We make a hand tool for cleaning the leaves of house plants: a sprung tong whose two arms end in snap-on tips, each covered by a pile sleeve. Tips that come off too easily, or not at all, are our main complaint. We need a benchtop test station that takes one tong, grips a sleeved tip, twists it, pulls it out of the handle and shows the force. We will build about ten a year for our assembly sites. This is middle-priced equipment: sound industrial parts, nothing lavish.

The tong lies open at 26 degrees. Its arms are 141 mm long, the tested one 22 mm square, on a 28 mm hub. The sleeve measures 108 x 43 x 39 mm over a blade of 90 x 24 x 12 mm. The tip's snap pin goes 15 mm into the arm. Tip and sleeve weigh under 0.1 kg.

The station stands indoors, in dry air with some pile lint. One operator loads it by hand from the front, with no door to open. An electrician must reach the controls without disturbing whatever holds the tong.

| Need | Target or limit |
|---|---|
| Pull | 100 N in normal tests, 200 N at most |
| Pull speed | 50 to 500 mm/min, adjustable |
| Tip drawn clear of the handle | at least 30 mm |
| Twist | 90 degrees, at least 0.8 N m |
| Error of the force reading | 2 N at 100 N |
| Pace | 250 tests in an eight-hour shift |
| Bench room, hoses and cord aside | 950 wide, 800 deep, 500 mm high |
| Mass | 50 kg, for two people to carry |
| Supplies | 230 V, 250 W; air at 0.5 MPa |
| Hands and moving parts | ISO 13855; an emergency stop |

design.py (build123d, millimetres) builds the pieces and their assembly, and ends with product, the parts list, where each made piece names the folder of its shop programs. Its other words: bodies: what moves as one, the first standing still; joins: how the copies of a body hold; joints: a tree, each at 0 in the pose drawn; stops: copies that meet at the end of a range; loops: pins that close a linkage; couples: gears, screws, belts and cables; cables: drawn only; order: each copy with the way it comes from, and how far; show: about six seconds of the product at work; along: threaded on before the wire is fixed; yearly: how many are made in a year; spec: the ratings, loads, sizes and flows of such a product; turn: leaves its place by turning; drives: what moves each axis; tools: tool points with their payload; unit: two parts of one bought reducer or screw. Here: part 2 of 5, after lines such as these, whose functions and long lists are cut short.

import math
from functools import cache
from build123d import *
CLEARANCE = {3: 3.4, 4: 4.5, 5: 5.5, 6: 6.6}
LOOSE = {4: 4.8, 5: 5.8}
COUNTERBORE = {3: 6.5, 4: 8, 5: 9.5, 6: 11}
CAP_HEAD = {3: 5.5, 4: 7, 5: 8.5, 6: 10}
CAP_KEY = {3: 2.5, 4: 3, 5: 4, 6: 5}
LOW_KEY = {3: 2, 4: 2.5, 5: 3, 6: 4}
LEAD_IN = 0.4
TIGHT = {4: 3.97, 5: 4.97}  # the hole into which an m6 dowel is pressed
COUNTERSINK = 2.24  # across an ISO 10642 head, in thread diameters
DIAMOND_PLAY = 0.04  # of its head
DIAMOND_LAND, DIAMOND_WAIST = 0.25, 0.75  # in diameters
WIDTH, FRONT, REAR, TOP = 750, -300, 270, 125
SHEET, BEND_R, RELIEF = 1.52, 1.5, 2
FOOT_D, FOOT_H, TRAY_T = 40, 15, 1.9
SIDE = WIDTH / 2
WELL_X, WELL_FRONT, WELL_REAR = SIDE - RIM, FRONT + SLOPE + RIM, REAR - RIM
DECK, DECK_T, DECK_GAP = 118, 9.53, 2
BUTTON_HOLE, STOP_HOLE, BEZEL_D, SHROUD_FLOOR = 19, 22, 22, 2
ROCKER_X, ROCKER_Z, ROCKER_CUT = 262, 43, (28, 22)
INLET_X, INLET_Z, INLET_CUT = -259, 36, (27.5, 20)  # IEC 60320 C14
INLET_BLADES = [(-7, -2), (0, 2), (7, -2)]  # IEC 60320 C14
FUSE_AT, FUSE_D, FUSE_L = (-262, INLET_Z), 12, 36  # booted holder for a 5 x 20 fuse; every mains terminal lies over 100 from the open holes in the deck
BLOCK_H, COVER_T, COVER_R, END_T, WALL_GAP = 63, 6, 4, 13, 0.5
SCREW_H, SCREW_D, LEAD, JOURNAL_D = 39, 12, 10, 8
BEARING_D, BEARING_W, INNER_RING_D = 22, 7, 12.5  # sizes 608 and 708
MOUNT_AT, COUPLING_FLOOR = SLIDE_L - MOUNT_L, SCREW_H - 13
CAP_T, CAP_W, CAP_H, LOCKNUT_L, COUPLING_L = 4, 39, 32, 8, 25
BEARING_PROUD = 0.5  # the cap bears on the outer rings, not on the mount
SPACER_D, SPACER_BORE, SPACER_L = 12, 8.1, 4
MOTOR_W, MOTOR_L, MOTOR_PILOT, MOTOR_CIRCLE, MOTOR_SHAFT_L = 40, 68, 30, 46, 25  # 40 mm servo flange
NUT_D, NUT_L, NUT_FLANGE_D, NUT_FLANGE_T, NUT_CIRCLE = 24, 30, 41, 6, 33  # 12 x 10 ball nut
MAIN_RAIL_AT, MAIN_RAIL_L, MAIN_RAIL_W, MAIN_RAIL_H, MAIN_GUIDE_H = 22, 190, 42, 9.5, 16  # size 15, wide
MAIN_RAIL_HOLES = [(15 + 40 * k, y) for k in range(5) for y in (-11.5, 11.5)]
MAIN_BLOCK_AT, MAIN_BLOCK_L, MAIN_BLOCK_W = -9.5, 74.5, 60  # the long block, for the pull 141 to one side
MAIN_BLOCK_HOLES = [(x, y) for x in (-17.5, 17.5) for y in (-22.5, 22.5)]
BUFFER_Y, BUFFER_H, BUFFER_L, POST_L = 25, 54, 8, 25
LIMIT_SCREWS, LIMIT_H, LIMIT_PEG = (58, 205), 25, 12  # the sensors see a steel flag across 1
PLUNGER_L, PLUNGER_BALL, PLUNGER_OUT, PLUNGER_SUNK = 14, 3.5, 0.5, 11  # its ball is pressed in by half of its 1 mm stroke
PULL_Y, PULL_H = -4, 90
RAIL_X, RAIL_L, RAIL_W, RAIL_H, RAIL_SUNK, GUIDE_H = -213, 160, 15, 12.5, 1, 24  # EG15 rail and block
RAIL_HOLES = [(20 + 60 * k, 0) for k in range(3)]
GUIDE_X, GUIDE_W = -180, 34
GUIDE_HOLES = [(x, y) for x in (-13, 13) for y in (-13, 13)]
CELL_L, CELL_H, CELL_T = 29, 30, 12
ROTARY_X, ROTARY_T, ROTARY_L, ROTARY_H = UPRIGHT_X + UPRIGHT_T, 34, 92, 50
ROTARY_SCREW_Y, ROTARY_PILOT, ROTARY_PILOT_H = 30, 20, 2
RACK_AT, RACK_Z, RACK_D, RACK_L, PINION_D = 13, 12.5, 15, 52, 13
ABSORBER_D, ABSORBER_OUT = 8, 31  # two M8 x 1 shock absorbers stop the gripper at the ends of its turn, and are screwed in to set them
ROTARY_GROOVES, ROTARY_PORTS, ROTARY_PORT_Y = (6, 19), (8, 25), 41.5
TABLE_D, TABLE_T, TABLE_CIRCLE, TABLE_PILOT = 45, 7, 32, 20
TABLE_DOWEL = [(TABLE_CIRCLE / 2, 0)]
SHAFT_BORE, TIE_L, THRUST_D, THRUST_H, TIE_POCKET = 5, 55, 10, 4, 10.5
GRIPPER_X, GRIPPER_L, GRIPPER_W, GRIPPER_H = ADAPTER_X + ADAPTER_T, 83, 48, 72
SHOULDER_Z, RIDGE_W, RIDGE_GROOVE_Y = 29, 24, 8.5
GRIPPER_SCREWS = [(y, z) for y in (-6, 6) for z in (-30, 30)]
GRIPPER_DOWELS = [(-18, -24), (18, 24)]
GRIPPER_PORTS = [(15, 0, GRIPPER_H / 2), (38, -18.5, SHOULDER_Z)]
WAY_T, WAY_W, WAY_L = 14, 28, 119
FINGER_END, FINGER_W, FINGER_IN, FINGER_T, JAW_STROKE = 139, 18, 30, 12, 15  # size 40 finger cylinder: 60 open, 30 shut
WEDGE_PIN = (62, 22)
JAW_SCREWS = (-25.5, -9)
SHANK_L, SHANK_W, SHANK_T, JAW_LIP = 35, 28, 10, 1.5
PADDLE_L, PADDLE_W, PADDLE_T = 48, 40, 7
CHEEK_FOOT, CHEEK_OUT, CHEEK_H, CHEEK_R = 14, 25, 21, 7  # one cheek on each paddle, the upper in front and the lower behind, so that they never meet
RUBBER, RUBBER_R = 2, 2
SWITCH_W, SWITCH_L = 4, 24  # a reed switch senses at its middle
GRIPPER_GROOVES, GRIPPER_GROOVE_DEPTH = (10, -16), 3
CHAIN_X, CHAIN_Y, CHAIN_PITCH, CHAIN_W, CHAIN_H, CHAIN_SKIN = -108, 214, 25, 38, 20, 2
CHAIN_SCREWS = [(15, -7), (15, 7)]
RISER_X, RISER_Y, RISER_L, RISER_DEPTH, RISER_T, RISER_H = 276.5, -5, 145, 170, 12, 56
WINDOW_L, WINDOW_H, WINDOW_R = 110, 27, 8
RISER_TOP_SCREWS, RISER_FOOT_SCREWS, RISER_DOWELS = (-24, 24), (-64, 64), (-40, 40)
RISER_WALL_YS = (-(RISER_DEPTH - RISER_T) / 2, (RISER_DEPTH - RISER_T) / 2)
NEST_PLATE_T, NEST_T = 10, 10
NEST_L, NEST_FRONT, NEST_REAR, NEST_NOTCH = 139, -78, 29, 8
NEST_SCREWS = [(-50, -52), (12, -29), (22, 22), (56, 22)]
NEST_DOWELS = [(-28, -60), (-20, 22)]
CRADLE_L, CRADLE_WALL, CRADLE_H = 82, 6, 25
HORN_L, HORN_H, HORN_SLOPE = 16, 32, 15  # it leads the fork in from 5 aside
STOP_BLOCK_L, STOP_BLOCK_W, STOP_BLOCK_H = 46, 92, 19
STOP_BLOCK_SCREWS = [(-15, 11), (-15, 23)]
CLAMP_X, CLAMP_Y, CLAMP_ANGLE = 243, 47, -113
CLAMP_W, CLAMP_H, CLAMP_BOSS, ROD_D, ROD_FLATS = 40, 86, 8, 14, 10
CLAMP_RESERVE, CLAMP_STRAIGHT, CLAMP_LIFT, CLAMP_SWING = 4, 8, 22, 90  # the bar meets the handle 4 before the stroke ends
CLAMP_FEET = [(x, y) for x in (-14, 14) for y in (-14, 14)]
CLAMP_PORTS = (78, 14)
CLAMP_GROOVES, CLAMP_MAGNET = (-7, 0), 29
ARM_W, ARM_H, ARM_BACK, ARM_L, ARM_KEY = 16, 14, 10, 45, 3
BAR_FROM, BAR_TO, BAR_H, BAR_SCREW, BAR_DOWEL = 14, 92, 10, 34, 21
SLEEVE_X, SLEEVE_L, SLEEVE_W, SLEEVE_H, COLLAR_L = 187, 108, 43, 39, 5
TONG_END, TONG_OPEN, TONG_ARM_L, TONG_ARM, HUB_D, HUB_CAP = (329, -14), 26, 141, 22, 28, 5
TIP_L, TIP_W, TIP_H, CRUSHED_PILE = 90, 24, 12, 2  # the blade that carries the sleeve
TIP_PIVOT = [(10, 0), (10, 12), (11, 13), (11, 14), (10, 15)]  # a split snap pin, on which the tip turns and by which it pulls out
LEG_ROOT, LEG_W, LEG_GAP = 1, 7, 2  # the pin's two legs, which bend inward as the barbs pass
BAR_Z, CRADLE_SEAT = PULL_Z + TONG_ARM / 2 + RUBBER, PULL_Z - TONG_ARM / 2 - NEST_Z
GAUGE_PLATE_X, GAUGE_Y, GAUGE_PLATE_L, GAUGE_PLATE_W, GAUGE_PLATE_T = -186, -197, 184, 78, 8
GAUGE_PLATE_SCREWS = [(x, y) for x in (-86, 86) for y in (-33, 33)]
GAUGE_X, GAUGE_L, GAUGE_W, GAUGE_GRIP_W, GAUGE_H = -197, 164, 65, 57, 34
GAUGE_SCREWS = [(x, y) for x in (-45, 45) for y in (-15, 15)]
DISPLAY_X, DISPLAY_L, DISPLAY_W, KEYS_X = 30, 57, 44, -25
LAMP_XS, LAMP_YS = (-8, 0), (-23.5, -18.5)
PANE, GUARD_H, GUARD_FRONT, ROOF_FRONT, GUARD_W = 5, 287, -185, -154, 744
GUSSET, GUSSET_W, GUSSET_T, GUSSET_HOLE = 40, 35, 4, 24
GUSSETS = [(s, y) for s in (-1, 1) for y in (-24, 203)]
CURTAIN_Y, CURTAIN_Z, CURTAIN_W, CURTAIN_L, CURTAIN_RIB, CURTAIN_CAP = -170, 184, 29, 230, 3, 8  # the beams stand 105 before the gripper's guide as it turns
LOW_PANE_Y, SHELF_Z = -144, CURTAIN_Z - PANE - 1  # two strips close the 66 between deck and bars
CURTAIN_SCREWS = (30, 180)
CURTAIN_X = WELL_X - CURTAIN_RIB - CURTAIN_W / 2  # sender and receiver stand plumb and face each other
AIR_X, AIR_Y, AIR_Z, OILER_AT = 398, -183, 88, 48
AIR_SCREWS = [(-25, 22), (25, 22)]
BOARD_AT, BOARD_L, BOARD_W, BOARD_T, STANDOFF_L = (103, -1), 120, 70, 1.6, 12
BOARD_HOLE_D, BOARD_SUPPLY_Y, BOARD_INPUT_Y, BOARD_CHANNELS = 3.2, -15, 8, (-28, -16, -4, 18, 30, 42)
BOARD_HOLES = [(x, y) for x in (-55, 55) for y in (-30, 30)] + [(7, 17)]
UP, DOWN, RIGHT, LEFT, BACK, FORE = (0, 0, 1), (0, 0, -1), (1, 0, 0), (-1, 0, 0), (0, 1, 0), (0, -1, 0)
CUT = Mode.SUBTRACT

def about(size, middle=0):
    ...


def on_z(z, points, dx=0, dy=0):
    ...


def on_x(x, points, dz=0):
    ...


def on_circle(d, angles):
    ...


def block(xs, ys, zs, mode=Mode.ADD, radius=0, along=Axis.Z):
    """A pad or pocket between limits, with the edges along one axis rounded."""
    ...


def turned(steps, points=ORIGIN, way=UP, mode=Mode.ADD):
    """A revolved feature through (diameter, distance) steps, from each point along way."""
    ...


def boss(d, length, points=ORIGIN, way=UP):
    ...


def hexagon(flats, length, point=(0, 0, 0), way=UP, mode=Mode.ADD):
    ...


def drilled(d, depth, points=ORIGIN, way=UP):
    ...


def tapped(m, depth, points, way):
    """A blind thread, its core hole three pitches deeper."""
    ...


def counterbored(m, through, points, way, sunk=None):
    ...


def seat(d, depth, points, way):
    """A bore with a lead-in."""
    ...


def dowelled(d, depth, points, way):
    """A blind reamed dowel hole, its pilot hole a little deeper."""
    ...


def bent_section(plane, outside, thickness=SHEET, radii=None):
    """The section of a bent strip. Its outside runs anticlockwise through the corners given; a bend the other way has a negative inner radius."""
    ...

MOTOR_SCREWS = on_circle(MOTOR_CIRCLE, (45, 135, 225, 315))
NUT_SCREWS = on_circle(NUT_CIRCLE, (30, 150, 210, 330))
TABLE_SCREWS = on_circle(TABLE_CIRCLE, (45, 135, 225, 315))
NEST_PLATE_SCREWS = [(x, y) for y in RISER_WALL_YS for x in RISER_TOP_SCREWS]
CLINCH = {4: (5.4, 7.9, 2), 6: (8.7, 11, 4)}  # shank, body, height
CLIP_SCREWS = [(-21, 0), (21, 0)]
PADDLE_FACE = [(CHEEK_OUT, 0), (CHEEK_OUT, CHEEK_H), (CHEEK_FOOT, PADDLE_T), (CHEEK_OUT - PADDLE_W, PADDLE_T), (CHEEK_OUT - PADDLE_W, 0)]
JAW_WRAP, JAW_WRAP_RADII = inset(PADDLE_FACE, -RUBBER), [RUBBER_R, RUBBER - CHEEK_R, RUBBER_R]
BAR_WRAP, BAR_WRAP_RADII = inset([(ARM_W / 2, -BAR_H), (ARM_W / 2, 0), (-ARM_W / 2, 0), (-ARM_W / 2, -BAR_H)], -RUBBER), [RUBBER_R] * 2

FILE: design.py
def make_jaw():
    """The lower jaw: z = 0 lies on the gripper's finger, which two lips hold between them."""
    with BuildPart() as jaw:
        with BuildSketch(Plane.YZ):
            with BuildLine():
                FilletPolyline(*PADDLE_FACE, radius=[RUBBER_R, CHEEK_R, RUBBER_R])
                Line(PADDLE_FACE[-1], PADDLE_FACE[0])
            make_face()
        extrude(amount=PADDLE_L, dir=RIGHT)
        block((-SHANK_L, 0), about(SHANK_W), (-JAW_LIP, SHANK_T))
        block((-SHANK_L, 0), about(FINGER_W + 0.1), (-JAW_LIP, 0), CUT)
        counterbored(6, SHANK_T, [(x, 0, SHANK_T) for x in JAW_SCREWS], DOWN)
    return jaw.part


def make_jaw_facing():
    with BuildPart() as rubber:
        extrude(bent_section(Plane.YZ, JAW_WRAP, RUBBER, JAW_WRAP_RADII), PADDLE_L, dir=RIGHT)
    return rubber.part


# ---------------------------------------------------------------- fixture


def make_riser_wall():
    with BuildPart() as wall:
        block(about(RISER_L), about(RISER_T), (0, RISER_H))
        block(about(WINDOW_L), about(RISER_T), about(WINDOW_H, RISER_H / 2), CUT, WINDOW_R, Axis.Y)
        tapped(5, 9, [(x, 0, RISER_H) for x in RISER_TOP_SCREWS], DOWN)
        tapped(6, 14, [(x, 0, 0) for x in RISER_FOOT_SCREWS], UP)
        dowelled(4, 8, [(x, 0, 0) for x in RISER_DOWELS], UP)
        dowelled(TIGHT[4], 10, [(0, 0, RISER_H)], DOWN)
    return wall.part


CLAMP_AT = (CLAMP_X - RISER_X, CLAMP_Y - RISER_Y)


def make_nest_plate():
    with BuildPart() as plate:
        block(about(RISER_L), about(RISER_DEPTH), (0, NEST_PLATE_T))
        block(about(CLAMP_W + 3, CLAMP_AT[0]), about(CLAMP_W + 3, CLAMP_AT[1]), (0, NEST_PLATE_T), CUT, 5.5)
        counterbored(5, NEST_PLATE_T, on_z(NEST_PLATE_T, NEST_PLATE_SCREWS), DOWN)
        drilled(4, NEST_PLATE_T, on_z(0, NEST_SCREWS))  # M4
        drilled(5, NEST_PLATE_T, on_z(0, STOP_BLOCK_SCREWS, NEST_L / 2, NEST_FRONT))  # M5
        seat(TIGHT[4], NEST_PLATE_T, on_z(NEST_PLATE_T, NEST_DOWELS), DOWN)
        dowelled(4, 6.5, [(0, y, 0) for y in RISER_WALL_YS], UP)
    return plate.part


def make_nest():
    """The cradle's front wall runs as a wedge into the fork of the handle, and stops it against the pull; a sloped horn on its nose leads the fork down."""
    line = PULL_Y - RISER_Y
    cradle = (-NEST_L / 2, -NEST_L / 2 + CRADLE_L)
    half, lean = (HUB_D + 0.3) / 2, (HORN_H - CRADLE_H) * math.tan(math.radians(HORN_SLOPE))
    with BuildPart() as nest:
        with BuildSketch() as plan:
            with Locations((0, (NEST_FRONT + NEST_REAR) / 2)):
                RectangleRounded(NEST_L, NEST_REAR - NEST_FRONT, 3)
            Polygon((-60, NEST_FRONT), (36, NEST_FRONT), (30, NEST_FRONT + NEST_NOTCH), (-32, NEST_FRONT + NEST_NOTCH), align=None, mode=CUT)
            Polygon((-NEST_L / 2, NEST_FRONT), (-61, NEST_FRONT), (-NEST_L / 2, NEST_FRONT + 22), align=None, mode=CUT)  # room for the front sleeve
            fillet(plan.vertices().filter_by(lambda v: abs(v.Y - NEST_FRONT - NEST_NOTCH) < 0.1), 7)
        extrude(amount=NEST_T)
        block(cradle, about(TONG_ARM + 2 * CRADLE_WALL, line), (NEST_T, CRADLE_H))
        block((cradle[1] - HORN_L, cradle[1]), (line - TONG_ARM / 2 - CRADLE_WALL, line), (CRADLE_H, HORN_H))
        block(cradle, about(TONG_ARM + 0.3, line), (CRADLE_SEAT, HORN_H), CUT)
        with BuildSketch(Plane(Location((TONG_END[0] - RISER_X, TONG_END[1] - RISER_Y), TONG_OPEN) * Plane.YZ.location)):
            Polygon((-half, NEST_T), (half, NEST_T), (half, CRADLE_H), (half + lean, HORN_H), (-half, HORN_H), align=None)
        extrude(amount=TONG_ARM_L, both=True, mode=CUT)
        counterbored(4, NEST_T, on_z(NEST_T, NEST_SCREWS), DOWN)
        dowelled(4, 6, on_z(0, NEST_DOWELS), UP)
        drilled(CLEARANCE[5], NEST_T, on_z(0, STOP_BLOCK_SCREWS, NEST_L / 2, NEST_FRONT))
    return nest.part


STOP_BLOCK_AT, STOP_BLOCK_SUNK = (RISER_X + NEST_L / 2, RISER_Y + NEST_FRONT), 12


def make_nest_block():
    """It takes the end of the handle, and is set to it in a slot."""
    (x, y0), (_, y1) = STOP_BLOCK_SCREWS
    with BuildPart() as stop:
        with BuildSketch() as plan:
            RectangleRounded(STOP_BLOCK_L, STOP_BLOCK_W, 3, align=(Align.MAX, Align.MIN))
            with Locations(Location((TONG_END[0] - STOP_BLOCK_AT[0], TONG_END[1] - STOP_BLOCK_AT[1]), TONG_OPEN) * Pos(6, -HUB_D / 2 - 0.2)):
                RectangleRounded(80, 80, 7, align=(Align.MAX, Align.MIN), mode=CUT)
        extrude(plan.sketch, STOP_BLOCK_H)
        for width, depth in ((CLEARANCE[5], STOP_BLOCK_H), (COUNTERBORE[5], STOP_BLOCK_SUNK)):
            with BuildSketch(Plane.XY.offset(STOP_BLOCK_H)):
                with Locations((x, (y0 + y1) / 2)):
                    SlotCenterToCenter(y1 - y0 + 4, width, rotation=90)
            extrude(amount=-depth, mode=CUT)
    return stop.part


def make_clamp_arm():
    with BuildPart() as arm:
        block((-ARM_BACK, ARM_L), about(ARM_W), (0, ARM_H), radius=1)
        block(about(ROD_FLATS + 0.1), about(ARM_W), (0, ARM_KEY), CUT)  # takes the rod's flats
        counterbored(6, ARM_H, [(0, 0, ARM_H)], DOWN)
        drilled(6, ARM_H, [(BAR_SCREW, 0, 0)])  # M6
        dowelled(TIGHT[4], 8, [(BAR_DOWEL, 0, 0)], UP)
    return arm.part


def make_clamp_bar():
    with BuildPart() as bar:
        block((BAR_FROM, BAR_TO), about(ARM_W), (0, BAR_H))
        fillet(bar.edges().filter_by(Axis.X).group_by(Axis.Z)[0], RUBBER_R)
        counterbored(6, BAR_H, [(BAR_SCREW, 0, 0)], UP)
        seat(4, BAR_H, [(BAR_DOWEL, 0, 0)], UP)
    return bar.part


def make_bar_facing():
    with BuildPart() as rubber:
        extrude(bent_section(Plane.YZ, BAR_WRAP, RUBBER, BAR_WRAP_RADII), BAR_TO - ARM_L + 4, dir=LEFT)
    return rubber.part


def make_gauge_plate():
    with BuildPart() as plate:
        block(about(GAUGE_PLATE_L), about(GAUGE_PLATE_W), (0, GAUGE_PLATE_T), radius=3)
        counterbored(4, GAUGE_PLATE_T, on_z(GAUGE_PLATE_T, GAUGE_PLATE_SCREWS), DOWN)
        counterbored(4, GAUGE_PLATE_T, on_z(0, GAUGE_SCREWS, GAUGE_X - GAUGE_PLATE_X), UP)
    return plate.part


# ---------------------------------------------------------------- guard


def side_pane(side):
    with BuildPart() as pane:
        block(about(PANE), (GUARD_FRONT, WELL_REAR), (0, GUARD_H))
        drilled(LOOSE[5], PANE, [(-PANE / 2, y, DECK + GUSSET_HOLE - TOP) for s, y in GUSSETS if s == side], RIGHT)
        drilled(LOOSE[4], PANE, [(-PANE / 2, CURTAIN_Y, CURTAIN_Z + z - TOP) for z in CURTAIN_SCREWS], RIGHT)
    return pane.part


def make_left_pane():
    return side_pane(-1)


def make_right_pane():
    return side_pane(1)


def make_rear_pane():
    with BuildPart() as pane:
        block(about(GUARD_W), (0, PANE), (0, GUARD_H))
    return pane.part


def make_low_pane():
    """It stands behind the gauge, z = 0 being the deck; its lower corners clear the cabinet's rim."""
    rim = TOP + 1 - DECK
    with BuildPart() as pane:
        block(about(2 * WELL_X), (0, PANE), (rim, SHELF_Z - DECK))
        block(about(2 * (WELL_X - DECK_GAP)), (0, PANE), (DECK_GAP, rim))
    return pane.part


def make_shelf_pane():
    """It lies on the low pane and reaches forward to the beams, with notches for the curtain's lower caps."""
    with BuildPart() as pane:
        block(about(2 * WELL_X), (CURTAIN_Y - 2, LOW_PANE_Y + PANE), (0, PANE))
        for s in (-1, 1):
            block((s * (CURTAIN_X - 17), s * (WELL_X + 1)), (CURTAIN_Y - 3, CURTAIN_Y + 17), (0, PANE), CUT)
    return pane.part


def make_roof_pane():
    with BuildPart() as pane:
        block(about(GUARD_W), (ROOF_FRONT, WELL_REAR + PANE), (0, PANE))
    return pane.part


def make_interface_board():
    with BuildPart() as board:
        block(about(BOARD_L), about(BOARD_W), (0, BOARD_T))
        drilled(BOARD_HOLE_D, BOARD_T, on_z(0, BOARD_HOLES))
    return board.part


# ---------------------------------------------------------------- standard parts


def shank(m, length):
    tip = min(0.12 * m, 0.6)
    return [(m - 2 * tip, -length), (m, tip - length)]


@cache
def make_cap_screw(m, length):
    with BuildPart() as screw:
        turned([*shank(m, length), (m, 0), (CAP_HEAD[m], 0), (CAP_HEAD[m], 0.9 * m), (0.9 * CAP_HEAD[m], m)])
        hexagon(CAP_KEY[m], 0.55 * m, (0, 0, m), DOWN, CUT)
    return screw.part


@cache
def make_button_screw(m, length):
    with BuildPart() as screw:
        turned([*shank(m, length), (m, 0), (1.9 * m, 0), (1.9 * m, 0.08 * m), (1.72 * m, 0.22 * m), (0.8 * m, 0.55 * m)])
        hexagon(LOW_KEY[m], 0.35 * m, (0, 0, 0.55 * m), DOWN, CUT)
    return screw.part


@cache
def make_countersunk_screw(m, length):
    with BuildPart() as screw:
        turned([*shank(m, length), (m, -0.62 * m), (COUNTERSINK * m, 0)])
        hexagon(LOW_KEY[m], 0.44 * m, way=DOWN, mode=CUT)
    return screw.part


def make_hex_screw(m, length, flats, head):
    with BuildPart() as screw:
        turned([*shank(m, length), (m, 0)])
        hexagon(flats, head)
    return screw.part


def make_spring_plunger():
    """z = 0 is the crown of its ball."""
    with BuildPart() as plunger:
        turned([(4.8, PLUNGER_OUT), (6, PLUNGER_OUT + 0.6), (6, PLUNGER_OUT + PLUNGER_L)])
        with Locations((0, 0, PLUNGER_BALL / 2)):
            Sphere(PLUNGER_BALL / 2)
        hexagon(3, 3, (0, 0, PLUNGER_OUT + PLUNGER_L), DOWN, CUT)
    return plunger.part


def make_set_screw(m, length):
    with BuildPart() as screw:
        turned([*shank(m, length), (m, 0)])
        hexagon(m / 2, 0.6 * m, way=DOWN, mode=CUT)
    return screw.part


@cache
def make_nut(m, flats, height):
    with BuildPart() as nut:
        hexagon(flats, height)
        drilled(m, height)
    return nut.part


@cache
def make_ring(bore, outside, height):
    with BuildPart() as ring:
        boss(outside, height)
        drilled(bore, height)
    return ring.part


@cache
def make_dowel(d, length):
    with BuildPart() as dowel:
        boss(d, length)
        chamfer(dowel.edges().filter_by(GeomType.CIRCLE), d / 10)
    return dowel.part


@cache
def make_diamond_pin(d, length):
    """A round shank, and a head that is relieved along x down to two lands."""
    head, neck, waist = d - DIAMOND_PLAY, length / 2 - 1, DIAMOND_WAIST * d
    apex = math.sqrt(head**2 - (DIAMOND_LAND * d) ** 2) / 2 * DIAMOND_WAIST / (DIAMOND_WAIST - DIAMOND_LAND)
    with BuildPart() as pin:
        turned([(d - 2 * LEAD_IN, 0), (d, LEAD_IN), (d, neck), (head, neck), (head, length - LEAD_IN), (head - 2 * LEAD_IN, length)])
        with BuildSketch(Plane.XY.offset(neck)):
            Circle(d)
            Polygon((waist / 2, 0), (0, apex), (-waist / 2, 0), (0, -apex), align=None, mode=CUT)
        extrude(amount=length - neck, mode=CUT)
    return pin.part


@cache
def make_clinch_nut(m):
    neck, body, height = CLINCH[m]
    with BuildPart() as nut:
        turned([(neck, -0.9), (neck, 0), (body, 0), (body, height)])
        drilled(m, height + 0.9, [(0, 0, -0.9)])
    return nut.part


def make_earth_washer():
    with BuildPart() as washer:  # DIN 6797 A
        with BuildSketch():
            Circle(4)
            with PolarLocations(4, 8):
                Rectangle(2, 1.2, mode=CUT)
        extrude(amount=0.5)
        drilled(4.3, 0.5)
    return washer.part


def make_earth_stud():
    with BuildPart() as stud:
        turned([(4, 0), (4, 11.5), (3, 12)])
    return stud.part


def make_foot():
    with BuildPart() as foot:
        turned([(FOOT_D - 6, 0), (FOOT_D, FOOT_H)])
        turned([(14, 0), (14, 8), (6.4, 8), (6.4, FOOT_H)], mode=CUT)
    return foot.part


@cache
def make_grommet(hole, panel, bore):
    with BuildPart() as grommet:
        turned([(hole + 3, -panel - 1), (hole + 3, -panel), (hole, -panel), (hole, 0), (hole + 4, 0), (hole + 3, 1.5)])
        drilled(bore, panel + 3, [(0, 0, -panel - 1)])
    return grommet.part


# ---------------------------------------------------------------- bought: guides and drive


MAIN_RAIL_COUNTERBORE, RAIL_COUNTERBORE = 4.5, 5.3


def profile_rail(length, width, height, holes, sunk):
    with BuildPart() as rail:
        block((0, length), about(width), (0, height))
        chamfer(rail.edges().filter_by(Axis.X), 0.5)
        drilled(3.5, length, [(0, s * width / 2, height - 3.5) for s in (-1, 1)], RIGHT)
        turned([(7.6, 0), (7.6, sunk), (CLEARANCE[4], sunk), (CLEARANCE[4], height)], on_z(height, holes), DOWN, CUT)
    return rail.part


def guide_body(xs, width, under, top, rail_w, rail_h):
    block(xs, about(width), (under, top))
    block(xs, about(rail_w + 0.6), (0, rail_h + 0.3), CUT)
    boss(3.44, xs[1] - xs[0], [(xs[0], s * rail_w / 2, rail_h - 3.5) for s in (-1, 1)], RIGHT)


def make_main_rail():
    return profile_rail(MAIN_RAIL_L, MAIN_RAIL_W, MAIN_RAIL_H, MAIN_RAIL_HOLES, MAIN_RAIL_COUNTERBORE)


def make_main_block():
    with BuildPart() as guide:
        guide_body(about(MAIN_BLOCK_L), MAIN_BLOCK_W, 3.4, MAIN_GUIDE_H, MAIN_RAIL_W, MAIN_RAIL_H)
        drilled(4, 4.5, on_z(MAIN_GUIDE_H, MAIN_BLOCK_HOLES), DOWN)
    return guide.part


def make_head_rail():
    return profile_rail(RAIL_L, RAIL_W, RAIL_H, RAIL_HOLES, RAIL_COUNTERBORE)


def make_head_block():
    with BuildPart() as guide:
        guide_body(about(40), GUIDE_W, 4.5, GUIDE_H, RAIL_W, RAIL_H)
        drilled(4, 6, on_z(GUIDE_H, GUIDE_HOLES), DOWN)
    return guide.part


def make_head_block_seal():
    with BuildPart() as seal:
        for s in (-1, 1):
            guide_body(about(8.5, s * 24.25), 33.5, 3.5, GUIDE_H - 1, RAIL_W, RAIL_H)
            block(about(40), (s * 8, s * 16.75), (3.5, 4.5))
        drilled(4, 5, [(-28.5, 0, GUIDE_H - 5.5)], RIGHT)
    return seal.part


def make_grease_nipple():
    with BuildPart() as nipple:
        hexagon(6, 2)
        boss(4, 4, way=DOWN)
        turned([(3, 2), (3, 3), (4.5, 4), (4.5, 5), (3, 6)])
    return nipple.part


SCREW_L = MOUNT_AT - END_T - BEARING_PROUD
LOCK_AT = SCREW_L + 2 * BEARING_W + SPACER_L
COUPLING_AT = LOCK_AT + LOCKNUT_L + 1


def make_ball_screw():
    """z = 0 is the shoulder at the floating end."""
    clip = -BEARING_W - 0.75
    with BuildPart() as screw:  # the ball track is left out
        turned([(7, -10), (JOURNAL_D, -9.5), (JOURNAL_D, clip), (6, clip), (6, -BEARING_W), (JOURNAL_D, -BEARING_W), (JOURNAL_D, 0), (SCREW_D, 0), (SCREW_D, SCREW_L),
                (JOURNAL_D, SCREW_L), (JOURNAL_D, COUPLING_AT), (6, COUPLING_AT), (6, COUPLING_AT + 9), (5, COUPLING_AT + 9.5)])
    return screw.part


def make_ball_nut():
    with BuildPart() as nut:
        turned([(NUT_FLANGE_D, -NUT_FLANGE_T), (NUT_FLANGE_D, 0), (NUT_D - 0.04, 0), (NUT_D - 0.04, NUT_L - NUT_FLANGE_T - 0.5), (NUT_D - 1, NUT_L - NUT_FLANGE_T)], way=RIGHT)
        for s in (-1, 1):
            block((-NUT_FLANGE_T, 0), about(NUT_FLANGE_D), (s * 13, s * NUT_FLANGE_D), CUT)
        drilled(SCREW_D + 0.06, NUT_L, [(-NUT_FLANGE_T, 0, 0)], RIGHT)
        drilled(CLEARANCE[4], NUT_FLANGE_T, on_x(0, NUT_SCREWS), LEFT)
    return nut.part


def make_bearing_locknut():
    with BuildPart() as nut:
        hexagon(13, LOCKNUT_L)
        drilled(JOURNAL_D, LOCKNUT_L)
        hexagon(1.5, 1.5, (0, 6.5, LOCKNUT_L / 2), FORE, CUT)  # socket of its set screw
    return nut.part


def make_e_clip():
    with BuildPart() as clip:
        boss(12, 0.7)
        drilled(6, 0.7)
        block((0, 6), about(5.3), (0, 0.7), CUT)
    return clip.part


def make_coupling():
    with BuildPart() as coupling:
        turned([(20, 0), (20, 9), (17, 9), (17, 16), (20, 16), (20, COUPLING_L)])
        turned([(6, 0), (6, 10), (JOURNAL_D, 10), (JOURNAL_D, COUPLING_L)], mode=CUT)
        for z in (0, COUPLING_L - 8):
            block((0, 10), about(1), (z, z + 8), CUT)
            drilled(4.5, 7, [(6.5, 3, z + 4)], BACK)
            boss(2.5, 6, [(6.5, -1, z + 4)], BACK)
    return coupling.part


MOTOR_SOCKETS, MOTOR_SOCKET_Y, MOTOR_SOCKET_Z = (20, 36), 27, -8


def make_servo_motor():
    with BuildPart() as motor:
        block((0, MOTOR_L), about(MOTOR_W), about(MOTOR_W), radius=3, along=Axis.X)
        for y, z in MOTOR_SCREWS:
            block((5, MOTOR_L), about(8, y), about(8, z), CUT)
        boss(MOTOR_PILOT - 0.02, 2.5, way=LEFT)
        drilled(CLEARANCE[4], 5, on_x(0, MOTOR_SCREWS), RIGHT)
        turned([(8.06, -2.5), (8.06, 10), (19, 10), (19, 44), (8.06, 44), (8.06, 56)], way=RIGHT, mode=CUT)
        for x in MOTOR_SOCKETS:
            block(about(14, x), (10, MOTOR_SOCKET_Y + 6), (MOTOR_SOCKET_Z, 10), radius=2)
    return motor.part


def make_servo_rotor():
    with BuildPart() as rotor:
        turned([(7, -MOTOR_SHAFT_L), (8, 0.5 - MOTOR_SHAFT_L), (8, 10.05), (18, 10.05), (18, 43.95), (8, 43.95), (8, 55)], way=RIGHT)
    return rotor.part


def make_buffer():
    with BuildPart() as buffer:
        turned([(4, -7), (4, 0), (8, 0), (8, BUFFER_L - 1), (6, BUFFER_L)])
    return buffer.part


def make_buffer_post():
    with BuildPart() as post:
        hexagon(7, POST_L)
        boss(4, 8, way=DOWN)
        drilled(4, 9, [(0, 0, POST_L)], DOWN)
    return post.part


def make_limit_switch():
    with BuildPart() as switch:
        block(about(8), (0, 8), (-5, 18.5), radius=1)
        drilled(3.2, 8, way=BACK)
        boss(2.4, 2, [(0, 0, LIMIT_PEG)], FORE)
    return switch.part


# ---------------------------------------------------------------- bought: head


def make_load_cell():
    """S-beam; x = 0 is the face on the upright."""
    with BuildPart() as cell:
        block((2 - CELL_L, -2), about(CELL_T), about(CELL_H), radius=1.5, along=Axis.Y)
        boss(10, CELL_L, way=LEFT)
        for x, s in ((-9.5, 1), (9.5 - CELL_L, -1)):
            block(about(2, x), about(CELL_T), (s * CELL_H / 2, -s * 8), CUT)
        drilled(5, CELL_T, [(-CELL_L / 2, -CELL_T / 2, z) for z in (-4, 0, 4)], BACK)
        drilled(6, 7.5, way=LEFT)
        drilled(6, 7.5, [(-CELL_L, 0, 0)], RIGHT)
    return cell.part


def make_rotary_body():
    with BuildPart() as body:
        block((0, ROTARY_T), about(ROTARY_L), about(ROTARY_H), radius=1.5, along=Axis.Y)
        boss(ROTARY_PILOT - 0.04, ROTARY_PILOT_H, way=LEFT)
        drilled(SHAFT_BORE, ROTARY_T, [(-ROTARY_PILOT_H, 0, 0)], RIGHT)
        for s in (-1, 1):
            for x in ROTARY_GROOVES:
                block(about(SWITCH_W, x), (-ROTARY_L / 2, 35 if s > 0 else ROTARY_L / 2), (s * ROTARY_H / 2, s * (ROTARY_H / 2 - SWITCH_W)), CUT)
            for y in (-37, 36):  # seams of the end covers
                block((0, ROTARY_T), about(0.4, y), about(0.8, s * ROTARY_H / 2), CUT)
            drilled(RACK_D + 0.06, 76, [(RACK_AT, -38, s * RACK_Z)], BACK)
            for x, z in ((4, 16), (4, -16), (27, 8), (27, -8)):  # cover screws
                turned([(0, 0), (7.5, 0), (7.5, 3), (6, 3), (6, 0.5), (0, 0.5)], [(x, s * ROTARY_L / 2, z)], (0, -s, 0), CUT)
                hexagon(3, 3, (x, s * ROTARY_L / 2, z), (0, -s, 0), CUT)
            hexagon(12, 5, (17, ROTARY_L / 2, s * RACK_Z), BACK)  # shock absorbers with their locknuts
            boss(ABSORBER_D, ABSORBER_OUT, [(17, ROTARY_L / 2, s * RACK_Z)], BACK)
            drilled(6, 12, [(0, s * ROTARY_SCREW_Y, 0)], RIGHT)
        turned([(PINION_D + 0.06, 3), (PINION_D + 0.06, 24), (40.06, 24), (40.06, 31), (34.06, 31), (34.06, ROTARY_T)], way=RIGHT, mode=CUT)
        drilled(5, 4.5, [(x, ROTARY_PORT_Y, ROTARY_H / 2) for x in ROTARY_PORTS], DOWN)
        drilled(4, 3, [(11, -ROTARY_L / 2, -21)], BACK)  # plugged air way in the front cover
    return body.part


def make_rotary_table():
    # Table, bearing and pinion are drawn as one, and without teeth
    face = ROTARY_T + TABLE_T
    with BuildPart() as table:
        turned([(PINION_D, 3.5), (PINION_D, 24.03), (40, 24.03), (40, 30.97), (34, 30.97), (34, ROTARY_T + 1), (TABLE_D, ROTARY_T + 1), (TABLE_D, face - 0.5), (TABLE_D - 1, face)], way=RIGHT)
        seat(TABLE_PILOT, 4, [(face, 0, 0)], LEFT)
        drilled(5, 6, on_x(face, TABLE_SCREWS), LEFT)
        drilled(4.02, 4.5, on_x(face, TABLE_DOWEL), LEFT)
        drilled(SHAFT_BORE, face, way=RIGHT)
    return table.part

def make_rack_piston():
    with BuildPart() as piston:
        boss(RACK_D, RACK_L, [(0, -RACK_L / 2, 0)], BACK)
        block(about(RACK_D), about(RACK_L - 16), (-RACK_D, PINION_D / 2 + 0.1 - RACK_Z), CUT)
    return piston.part


def make_gripper_body():
    with BuildPart() as body:
        block((0, GRIPPER_L), about(GRIPPER_W), (-GRIPPER_H / 2, SHOULDER_Z), radius=2, along=Axis.X)
        block((0, GRIPPER_L), about(RIDGE_W), (0, GRIPPER_H / 2), radius=1, along=Axis.X)
        for s in (-1, 1):
            for z in GRIPPER_GROOVES:
                block((0, GRIPPER_L), about(2 * GRIPPER_GROOVE_DEPTH, s * GRIPPER_W / 2), about(SWITCH_W, z), CUT)
            block((20, GRIPPER_L), about(SWITCH_W, s * RIDGE_GROOVE_Y), (GRIPPER_H / 2 - SWITCH_W, GRIPPER_H), CUT)
            drilled(6, 6, [(x, s * GRIPPER_W / 2, z) for x in (52, 72) for z in (21, -27)], (0, -s, 0))
        turned([(40, 7), (40, 36), (12.06, 36), (12.06, 41)], way=RIGHT, mode=CUT)  # cylinder
        block((41, GRIPPER_L), about(18), about(58), CUT)  # room for the wedge
        drilled(5, 11, on_x(0, GRIPPER_SCREWS), RIGHT)
        drilled(4.02, 9, on_x(0, GRIPPER_DOWELS), RIGHT)
        drilled(5, 4.5, GRIPPER_PORTS, DOWN)
    return body.part


def make_gripper_guide():
    with BuildPart() as guide:
        block((0, WAY_T), about(WAY_W), about(WAY_L), radius=0.8)
        block((5, WAY_T), about(FINGER_W + 0.1), about(WAY_L), CUT)
        drilled(3.06, WAY_L, [(9.5, s * FINGER_W / 2, -WAY_L / 2) for s in (-1, 1)])
        block((0, 5), about(18), about(58), CUT)
    return guide.part


def make_gripper_piston():
    """Piston, rod and wedge; the wedge's two 45 degree slots draw the fingers together as it goes forward."""
    x, z = WEDGE_PIN
    with BuildPart() as piston:
        turned([(39.94, 7), (39.94, 36 - JAW_STROKE), (12, 36 - JAW_STROKE), (12, 43)], way=RIGHT)
        block((42, x + 5), about(8), about(54))
        with BuildSketch(Plane.XZ):
            for s in (-1, 1):
                with Locations((x - JAW_STROKE / 2, s * (z - JAW_STROKE / 2))):
                    SlotCenterToCenter(JAW_STROKE * math.sqrt(2), 5.06, rotation=s * 45)
        extrude(amount=7, both=True, mode=CUT)
    return piston.part


def make_gripper_finger():
    (x, z), heel = WEDGE_PIN, FINGER_IN - 13
    with BuildPart() as finger:
        block((GRIPPER_L + 5.05, GRIPPER_L + 18), about(FINGER_W), (heel, heel + 40))
        boss(3, 40, [(GRIPPER_L + 9.5, s * FINGER_W / 2, heel) for s in (-1, 1)])
        block((GRIPPER_L + 18, FINGER_END), about(FINGER_W), (FINGER_IN, FINGER_IN + FINGER_T))
        drilled(6, FINGER_T, [(FINGER_END + at, 0, FINGER_IN) for at in JAW_SCREWS])
        block((x - 5, GRIPPER_L + 6), (4.3, 8.5), about(10, z))
        boss(5, 9, [(x, -4, z)], BACK)
    return finger.part


FLOW_OUT, FLOW_Z = 21, 9


def make_flow_control():
    with BuildPart() as elbow:
        boss(11, 13, [(0, 0, 2)])
        turned([(9, 0), (9, 7), (11, 8), (11, FLOW_OUT - 3), (7, FLOW_OUT - 3), (7, FLOW_OUT - 1.5), (10, FLOW_OUT - 1.5), (10, FLOW_OUT)], [(0, 0, FLOW_Z)], RIGHT)
        drilled(6, 16)
    return elbow.part


def make_flow_needle():
    with BuildPart() as needle:
        turned([(5, -3.5), (5, 0), (9, 0), (9, 2), (6, 2), (6, 15), (3, 15), (3, 22), (5.5, 22), (5.5, 27)])
        hexagon(8, 3, (0, 0, 15))
    return needle.part


def make_reed_switch():
    with BuildPart() as switch:
        block((0, SWITCH_L), about(SWITCH_W), (0, SWITCH_W))
        drilled(2, 1, [(SWITCH_L - 3, 0, SWITCH_W)], DOWN)
    return switch.part


def make_tube_clip():
    with BuildPart() as clip:
        block(about(50), about(10), (0, 2), radius=3)
        block(about(34), about(10), (0, 16))
        block(about(30), about(10), (0, 14), CUT)
        drilled(CLEARANCE[3], 2, on_z(0, CLIP_SCREWS))
    return clip.part


def chain_link(open_side=0, eye=True, pin=True):
    """Its eye is at x = 0 and its pin one pitch on; +z is the inside of the bend. An end link is open on one side and screwed down by the other."""
    h, w, fold, ear = CHAIN_H / 2, CHAIN_W / 2, 3.6, 14
    with BuildPart() as link:
        with BuildSketch(Plane.XZ):
            Polygon((0.2 if pin else 4.5, -h), (CHAIN_PITCH - 0.2, -h), (CHAIN_PITCH - 0.2, 0), (CHAIN_PITCH - fold, h), (fold, h), (0.2, 0), align=None)
        extrude(amount=w, both=True)
        block((0, CHAIN_PITCH), about(CHAIN_W - 8), (-h + CHAIN_SKIN * (open_side >= 0), h - CHAIN_SKIN * (open_side <= 0)), CUT)
        for s in (-1, 1):
            out = (0, s, 0)
            if eye:
                drilled(ear + 0.4, 2.1, [(0, s * (w - 4), 0)], out)
                boss(ear, 1.9, [(0, s * (w - 1.9), 0)], out)
                drilled(5.2, 4, [(0, s * (w - 4), 0)], out)
            if pin:
                drilled(ear + 0.4, 2.1, [(CHAIN_PITCH, s * (w - 2.1), 0)], out)
                turned([(ear, 0), (ear, 1.9), (5, 1.9), (5, 4)], [(CHAIN_PITCH, s * (w - 4), 0)], out)
        if open_side:
            drilled(CLEARANCE[3], CHAIN_H, [(x if eye else CHAIN_PITCH - x, y, -h) for x, y in CHAIN_SCREWS])
    return link.part


@cache
def make_chain_link():
    return chain_link()


def make_chain_fixed_end():
    return chain_link(1, eye=False)


def make_chain_moving_end():
    return chain_link(-1, pin=False)


# ---------------------------------------------------------------- bought: clamp and test piece

PISTON_TOP, ROD_TOP = 34, BAR_Z + BAR_H + ARM_KEY - DECK


def make_clamp_cylinder():
    with BuildPart() as body:
        block(about(CLAMP_W), about(CLAMP_W), (0, CLAMP_H), radius=4)
        turned([(34, CLAMP_H), (34, CLAMP_H + CLAMP_BOSS - 2), (30, CLAMP_H + CLAMP_BOSS)])
        turned([(25, 20.9 - CLAMP_RESERVE), (25, PISTON_TOP + CLAMP_LIFT), (ROD_D + 0.06, PISTON_TOP + CLAMP_LIFT), (ROD_D + 0.06, CLAMP_H + CLAMP_BOSS)], mode=CUT)
        drilled(5, 12, on_z(0, CLAMP_FEET))
        drilled(5, 4.5, [(CLAMP_W / 2, 10, z) for z in CLAMP_PORTS], LEFT)
        for y in CLAMP_GROOVES:
            block((CLAMP_W / 2 - SWITCH_W, CLAMP_W / 2), about(SWITCH_W, y), (0, CLAMP_H), CUT)
    return body.part


def make_clamp_piston():
    with BuildPart() as piston:
        turned([(24.94, 24.02), (24.94, PISTON_TOP - 0.02)])
        drilled(8.06, 60)
    return piston.part


def make_clamp_rod():
    # It rises straight off the handle, and then a cam in the cylinder's head gives it a quarter turn; the cam is left out
    with BuildPart() as rod:
        turned([(ROD_D, 21), (ROD_D, 24), (8, 24), (8, PISTON_TOP), (ROD_D, PISTON_TOP), (ROD_D, ROD_TOP)])
        for s in (-1, 1):
            block((s * ROD_FLATS / 2, s * ROD_D), about(ROD_D), (ROD_TOP - ARM_KEY - 1, ROD_TOP), CUT)
        drilled(6, 14, [(0, 0, ROD_TOP)], DOWN)
    return rod.part


def make_tong():
    """The handle, open. The origin is the end of its hub; the rear arm lies along the pull line."""
    line, root = PULL_Y - TONG_END[1], SLEEVE_X + COLLAR_L - TONG_END[0]
    front = Plane.XY.rotated((0, 0, 180 + TONG_OPEN))
    across = Plane(front.origin, x_dir=front.y_dir, z_dir=front.x_dir)
    length = TONG_ARM_L - COLLAR_L
    with BuildPart() as tong:
        for at, w, h, r in ((28, HUB_D, HUB_D, 13), (50, HUB_D, HUB_D, 13), (70, 24, 26, 10), (100, 24, 25, 9), (120, 27, 27, 11), (length, 32, HUB_D, 13)):
            with BuildSketch(across.offset(at)):
                RectangleRounded(w, h, r)
        loft(ruled=True)
        turned([(HUB_D - 1, HUB_CAP), (HUB_D - 1, 27), (HUB_D - 3, 27), (HUB_D - 3, 30)], way=front.x_dir)
        block((root, -22), about(TONG_ARM, line), about(TONG_ARM), radius=5, along=Axis.X)
        turned([(30, 0), (30, 5), (TONG_ARM - 2, 14)], [(root, line, 0)], RIGHT)
        socket = [(d, z + more) for (d, z), more in zip(TIP_PIVOT, (0, -0.2, -0.2, 0.2, 0.2))]
        turned(socket, [(root, line, 0)], RIGHT, CUT)
        turned(socket, [front.x_dir * length], -front.x_dir, CUT)
    return tong.part


def make_tong_tip():
    with BuildPart() as tip:
        turned([(35, 0), (35, COLLAR_L - 1), (32, COLLAR_L - 0.1), *[(d - 0.3, z + COLLAR_L - 0.1) for d, z in TIP_PIVOT]], way=RIGHT)
        block((-TIP_L, 0), about(TIP_W), about(TIP_H), radius=5, along=Axis.X)
        legs = (COLLAR_L + LEG_ROOT, COLLAR_L + TIP_PIVOT[-1][1])
        block(legs, about(12), about(LEG_GAP), CUT)
        for s in (-1, 1):
            block(legs, (s * LEG_W / 2, s * LEG_W), about(12), CUT)
    return tip.part


def make_tong_button():
    with BuildPart() as button:
        boss(HUB_D - 3, 2 * HUB_CAP, [(0, 0, -HUB_CAP)])
        fillet(button.edges().sort_by(Axis.Z)[-1], HUB_CAP)
    return button.part


def make_sleeve():
    with BuildPart() as sleeve:
        with BuildSketch():
            SlotOverall(SLEEVE_L + SLEEVE_W, SLEEVE_W)
        extrude(amount=SLEEVE_H / 2, both=True)
        fillet(sleeve.edges().filter_by(Plane.XY), SLEEVE_H / 2 - 1.5)
        mouth = (SLEEVE_L - SLEEVE_W) / 2
        split(bisect_by=Plane.YZ.offset(mouth), keep=Keep.BOTTOM)
        fillet(sleeve.faces().sort_by(Axis.X)[-1].edges(), 4)
        block((mouth - TIP_L - 1, mouth), about(TIP_W + 0.1), about(TIP_H + 0.1), CUT, 5, Axis.X)
    return sleeve.part


# ---------------------------------------------------------------- bought: gauge, curtain, panel


def gauge_outline(z, less):
    with BuildSketch(Plane.XY.offset(z)) as plan:
        end, grip, head = GAUGE_L / 2 - less, GAUGE_GRIP_W / 2 - less, GAUGE_W / 2 - less
        half = [(-end, -grip), (4, -grip), (16, -head), (end - 4, -head)]
        Polygon(*half, (end, 0), *[(x, -y) for x, y in reversed(half)], align=None)
        fillet(plan.vertices().filter_by(lambda v: abs(v.Y) > 1), 9 - less / 2)
        fillet(plan.vertices().sort_by(Axis.X)[-1], 80)
    return plan.sketch


def gauge_keys(z, more):
    """OK, four arrow keys round it, and three keys at the left."""
    with BuildSketch(Plane.XY.offset(z)) as keys:
        with Locations((KEYS_X, 0)):
            Circle(20 + more)
            Circle(11 - more, mode=CUT)
            for angle in (45, -45):
                Rectangle(44, 5 - 2 * more, rotation=angle, mode=CUT)
            Circle(8 + more)
        with Locations((KEYS_X - 32, 0)):
            Circle(7 + more)
        with Locations((KEYS_X - 28, -16), (KEYS_X - 28, 16)):
            RectangleRounded(13 + 2 * more, 12 + 2 * more, 3)
    return keys.sketch


def make_gauge_case():
    with BuildPart() as case:
        extrude(gauge_outline(0, 0), GAUGE_H)
        fillet(case.edges().group_by(Axis.Z)[0], 4)
        fillet(case.edges().group_by(Axis.Z)[-1], 2)
        extrude(gauge_outline(GAUGE_H, 3), -1.5, mode=CUT)
        block((KEYS_X - 40, KEYS_X + 21), about(46), (GAUGE_H - 2.5, GAUGE_H), CUT)
        drilled(4, 10, on_z(0, GAUGE_SCREWS))
    return case.part


def make_gauge_front():
    with BuildPart() as front:
        extrude(gauge_outline(GAUGE_H, 3), -1.5)
        extrude(gauge_keys(GAUGE_H, 0.2), -1.5, mode=CUT)
        block(about(DISPLAY_L, DISPLAY_X), about(DISPLAY_W), (GAUGE_H - 1.5, GAUGE_H), CUT, 2)
        block(LAMP_XS, LAMP_YS, (GAUGE_H - 1.5, GAUGE_H), CUT, 2)
    return front.part


def make_gauge_lens():
    with BuildPart() as lens:
        block(LAMP_XS, LAMP_YS, (GAUGE_H - 1.5, GAUGE_H + 0.3), radius=2)
    return lens.part


def make_gauge_keypad():
    with BuildPart() as mat:
        block((KEYS_X - 40, KEYS_X + 21), about(46), (GAUGE_H - 2.5, GAUGE_H - 1.5))
        extrude(gauge_keys(GAUGE_H - 1.5, 0), 2.5)
    return mat.part


def make_gauge_display():
    with BuildPart() as display:
        block(about(DISPLAY_L, DISPLAY_X), about(DISPLAY_W), (GAUGE_H - 1.5, GAUGE_H - 0.4), radius=2)
    return display.part


CELL_PLUG_L, DATA_PLUG_L = 32, 30


def make_cell_plug():
    with BuildPart() as plug:
        turned([(15, 0), (15, 2), (12, 2), (12, 4), (15, 4), (15, 10), (11.5, 10), (11.5, 24), (8, 25), (8, CELL_PLUG_L)], way=RIGHT)
        block((25, 30), about(14), about(6), radius=1)
    return plug.part


def make_data_plug():
    with BuildPart() as plug:
        block((-20, 0), about(12), about(8), radius=2, along=Axis.X)
        turned([(7.5, 20), (5.5, DATA_PLUG_L)], way=LEFT)
    return plug.part


def make_curtain_bar():
    """The window looks toward -x, the mounting rib toward +x."""
    half = CURTAIN_W / 2
    with BuildPart() as bar:
        block(about(CURTAIN_W), about(CURTAIN_W), (0, CURTAIN_L), radius=2)
        block((half, half + CURTAIN_RIB), about(14), (0, CURTAIN_L))
        block((-half, 1.5 - half), about(17), (0, CURTAIN_L), CUT)
        for s in (-1, 1):
            block(about(1, 4 - half), about(1.6, s * half), (0, CURTAIN_L), CUT)
        drilled(4, 8, [(half + CURTAIN_RIB, 0, z) for z in CURTAIN_SCREWS], LEFT)
    return bar.part


def make_curtain_window():
    with BuildPart() as window:
        block((0.3 - CURTAIN_W / 2, 1.5 - CURTAIN_W / 2), about(17), (0, CURTAIN_L))
    return window.part


def make_curtain_cap():
    with BuildPart() as cap:
        block(about(CURTAIN_W + 1), about(CURTAIN_W + 1), (0, CURTAIN_CAP), radius=3)
        chamfer(cap.edges().group_by(Axis.Z)[-1], 1)
        boss(16, CURTAIN_CAP + 2)
        drilled(4, 2, [(x, y, CURTAIN_CAP) for x in (-10, 10) for y in (-10, 10)], DOWN)
    return cap.part


CURTAIN_PLUG_L = 36


def make_curtain_plug():
    with BuildPart() as plug:
        turned([(15, 0), (15, 9), (12, 9), (12, 10.5), (14.5, 10.5), (14, 24), (10, CURTAIN_PLUG_L)])
    return plug.part


BUTTON_L, STOP_L = 32, 42


def make_push_button():
    with BuildPart() as button:
        turned([(15, -BUTTON_L), (15, -16), (BUTTON_HOLE, -16), (BUTTON_HOLE, 0), (BEZEL_D, 0), (BEZEL_D, 0.8), (BEZEL_D - 2.5, 2), (17.5, 2), (17.5, 0.5), (13, 0.5), (13, 2.2)])
    return button.part


def make_stop_button():
    """z = 0 is the floor of the shroud."""
    with BuildPart() as button:
        turned([(20, -STOP_L), (20, -16), (STOP_HOLE, -16), (STOP_HOLE, 0), (26, 0), (26, 5), (17, 6), (17, 11), (30, 12), (30, 21)])
        fillet(button.edges().filter_by(GeomType.CIRCLE).sort_by(Axis.Z)[-1], 5)
    return button.part


def make_stop_shroud():
    with BuildPart() as shroud:
        turned([(42, 0), (47, 4), (53, 27)])
        turned([(40, SHROUD_FLOOR), (43.5, 5), (49.5, 27)], mode=CUT)
        drilled(STOP_HOLE + 0.2, SHROUD_FLOOR)
        for x, y in on_circle(2, (0, 120, 240)):  # three dips for the hand
            drilled(44, 30, [(0, 0, 37)], (x, y, 0))
    return shroud.part


def make_rocker_switch():
    w, h = ROCKER_CUT
    with BuildPart() as switch:
        block(about(w + 3), (-2, 0), about(h + 3), radius=1, along=Axis.Y)
        block(about(w - 0.1), (0, 24), about(h - 0.1))
        block(about(w + 1), (SHEET, SHEET + 3), about(8))
        block(about(w - 6), (-2, 2), about(h - 5), CUT)
    return switch.part


def make_rocker():
    w, h = ROCKER_CUT
    with BuildPart() as rocker:
        with BuildSketch():
            Polygon((3 - w / 2, 2), (3 - w / 2, -2.5), (0, -3.5), (w / 2 - 4, -8), (w / 2 - 3, 2), align=None)
        extrude(amount=(h - 5) / 2, both=True)
    return rocker.part


def make_mains_inlet():
    w, h = INLET_CUT
    with BuildPart() as inlet:
        block(about(w + 5), (-3, 0), about(h + 4), radius=2, along=Axis.Y)
        block(about(w - 0.1), (0, 24), about(h - 0.1))
        block(about(w + 1), (SHEET, SHEET + 3), about(8))
        block(about(24.3), (-3, 14), about(16.3), CUT, 3, Axis.Y)
        for x, z in INLET_BLADES:
            block(about(2, x), (2, 14), about(4, z))
    return inlet.part


PLUG_L = 52


def make_mains_plug():
    with BuildPart() as plug:
        block(about(24), (-3, 14), about(16), radius=3, along=Axis.Y)
        block(about(31), (-32, -3), about(21), radius=4, along=Axis.Y)
        turned([(16, 32), (10, PLUG_L)], way=FORE)
        for x, z in INLET_BLADES:  # its contacts pinch the blades
            block(about(1.96, x), (0, 14), about(4.4, z), CUT)
    return plug.part


def make_mains_clip():
    with BuildPart() as clip:
        block(about(20), (0, 1.5), about(20), radius=2, along=Axis.Y)
        block(about(8), (0, 7.5), about(11))
        block(about(8), (1.5, 6), about(8), CUT)
    return clip.part


def make_fuse_holder():
    with BuildPart() as holder:
        turned([(3, -FUSE_L), (3, -29), (10, -29), (10, -10), (FUSE_D, -10), (FUSE_D, 0), (16, 0), (16, 2), (13, 2), (13, 9)])
        block(about(13), about(1.2), (7.5, 9), CUT)
    return holder.part


def make_fuse_boot():
    with BuildPart() as boot:
        turned([(16, 5), (18, 11), (18, FUSE_L + 4), (14, FUSE_L + 16)], way=DOWN)
        turned([(FUSE_D, 5), (FUSE_D, 10), (15, 12), (15, FUSE_L + 4), (11, FUSE_L + 16)], way=DOWN, mode=CUT)
    return boot.part


def make_gusset():
    """Its heel is the origin; the foot runs along +x. The heel is relieved for the cabinet's rim."""
    with BuildPart() as gusset:
        with BuildSketch(Plane.XZ):
            Polygon((1, 0), (GUSSET, 0), (GUSSET, GUSSET_T), (GUSSET_T, GUSSET), (0, GUSSET), (0, 9), (1, 8), align=None)
        extrude(amount=GUSSET_W / 2, both=True)
        block((GUSSET_T, GUSSET), about(GUSSET_W - 6), (GUSSET_T, GUSSET), CUT)
        block(about(16, GUSSET_HOLE), about(6), (0, GUSSET_T), CUT, 2.9)
        block((0, GUSSET_T), about(6), about(16, GUSSET_HOLE), CUT, 2.9, Axis.X)
    return gusset.part


# ---------------------------------------------------------------- bought: air unit, its ports along y through the origin


def make_air_unit():
    with BuildPart() as unit:
        block(about(38), about(40), (-16, 18), radius=5)
        turned([(30, 18), (30, 28), (26, 28), (27, 36), (27, 58), (24, 60), (14, 60), (13, 59), (0, 59)])
        drilled(2, 20, on_z(38, on_circle(28, range(0, 360, 30))))
        boss(20, OILER_AT, way=BACK)
        block(about(38), about(40, OILER_AT), (-16, 12), radius=5)
        turned([(12, 18), (12, 27), (36, 28), (40, 31), (40, 51), (37, 51), (37, 49), (0, 49)], way=RIGHT)
    return unit.part


def make_air_dial():
    with BuildPart() as dial:
        boss(37, 1, [(49, 0, 0)], RIGHT)
    return dial.part


def make_air_bowl():
    with BuildPart() as bowl:
        turned([(34, 0), (34, 40), (26, 50), (10, 52), (10, 60)], way=DOWN)
        turned([(30, 0), (30, 39), (23, 48)], way=DOWN, mode=CUT)
    return bowl.part


def make_air_ring():
    with BuildPart() as ring:
        boss(39, 7)
        drilled(30, 7)
        drilled(2, 7, on_z(0, on_circle(40, range(0, 360, 20))))
    return ring.part


def make_oiler_dome():
    with BuildPart() as dome:
        turned([(20, 0), (20, 7), (16, 8), (15, 18)])
    return dome.part


def make_oiler_knob():
    with BuildPart() as knob:
        turned([(14, 0), (14, 9), (12, 10)])
    return knob.part


def make_air_bracket():
    wall = SIDE - AIR_X
    with BuildPart() as bracket:
        block((wall, 0), about(38), (18, 20))
        boss(38, 2, [(0, 0, 18)])
        block((wall, wall + 2), about(62), (12, 28), radius=3, along=Axis.X)
        drilled(30, 2, [(0, 0, 18)])
        drilled(CLEARANCE[4], 2, on_x(wall, AIR_SCREWS), RIGHT)
    return bracket.part


VALVE_L, BRANCH_AT, BRANCH_L, NIPPLE_L = 34, 25, 26, 20


def make_slide_valve():
    with BuildPart() as valve:
        turned([(14, 0), (14, 4), (21, 4), (21, 9), (19, 10), (19, 22), (21, 23), (21, VALVE_L - 2), (17, VALVE_L)], way=FORE)
        turned([(12, 0), (12, BRANCH_L - 3), (15, BRANCH_L - 3), (15, BRANCH_L)], [(0, -BRANCH_AT, 0)], RIGHT)
    return valve.part


def make_air_nipple():
    with BuildPart() as nipple:
        boss(13, NIPPLE_L)
        hexagon(15, 9, (0, 0, 2))
    return nipple.part


ELBOW_L, ELBOW_WAY = 24, Vector(3, -2, -1).normalized()


def make_air_elbow():
    with BuildPart() as elbow:
        boss(13, ELBOW_L, way=FORE)
        with Locations((0, -ELBOW_L, 0)):
            Sphere(7.8)
        turned([(14, 0), (14, 13), (10, 13), (10, 15), (15, 15), (15, 17)], [(0, -ELBOW_L, 0)], ELBOW_WAY)
    return elbow.part
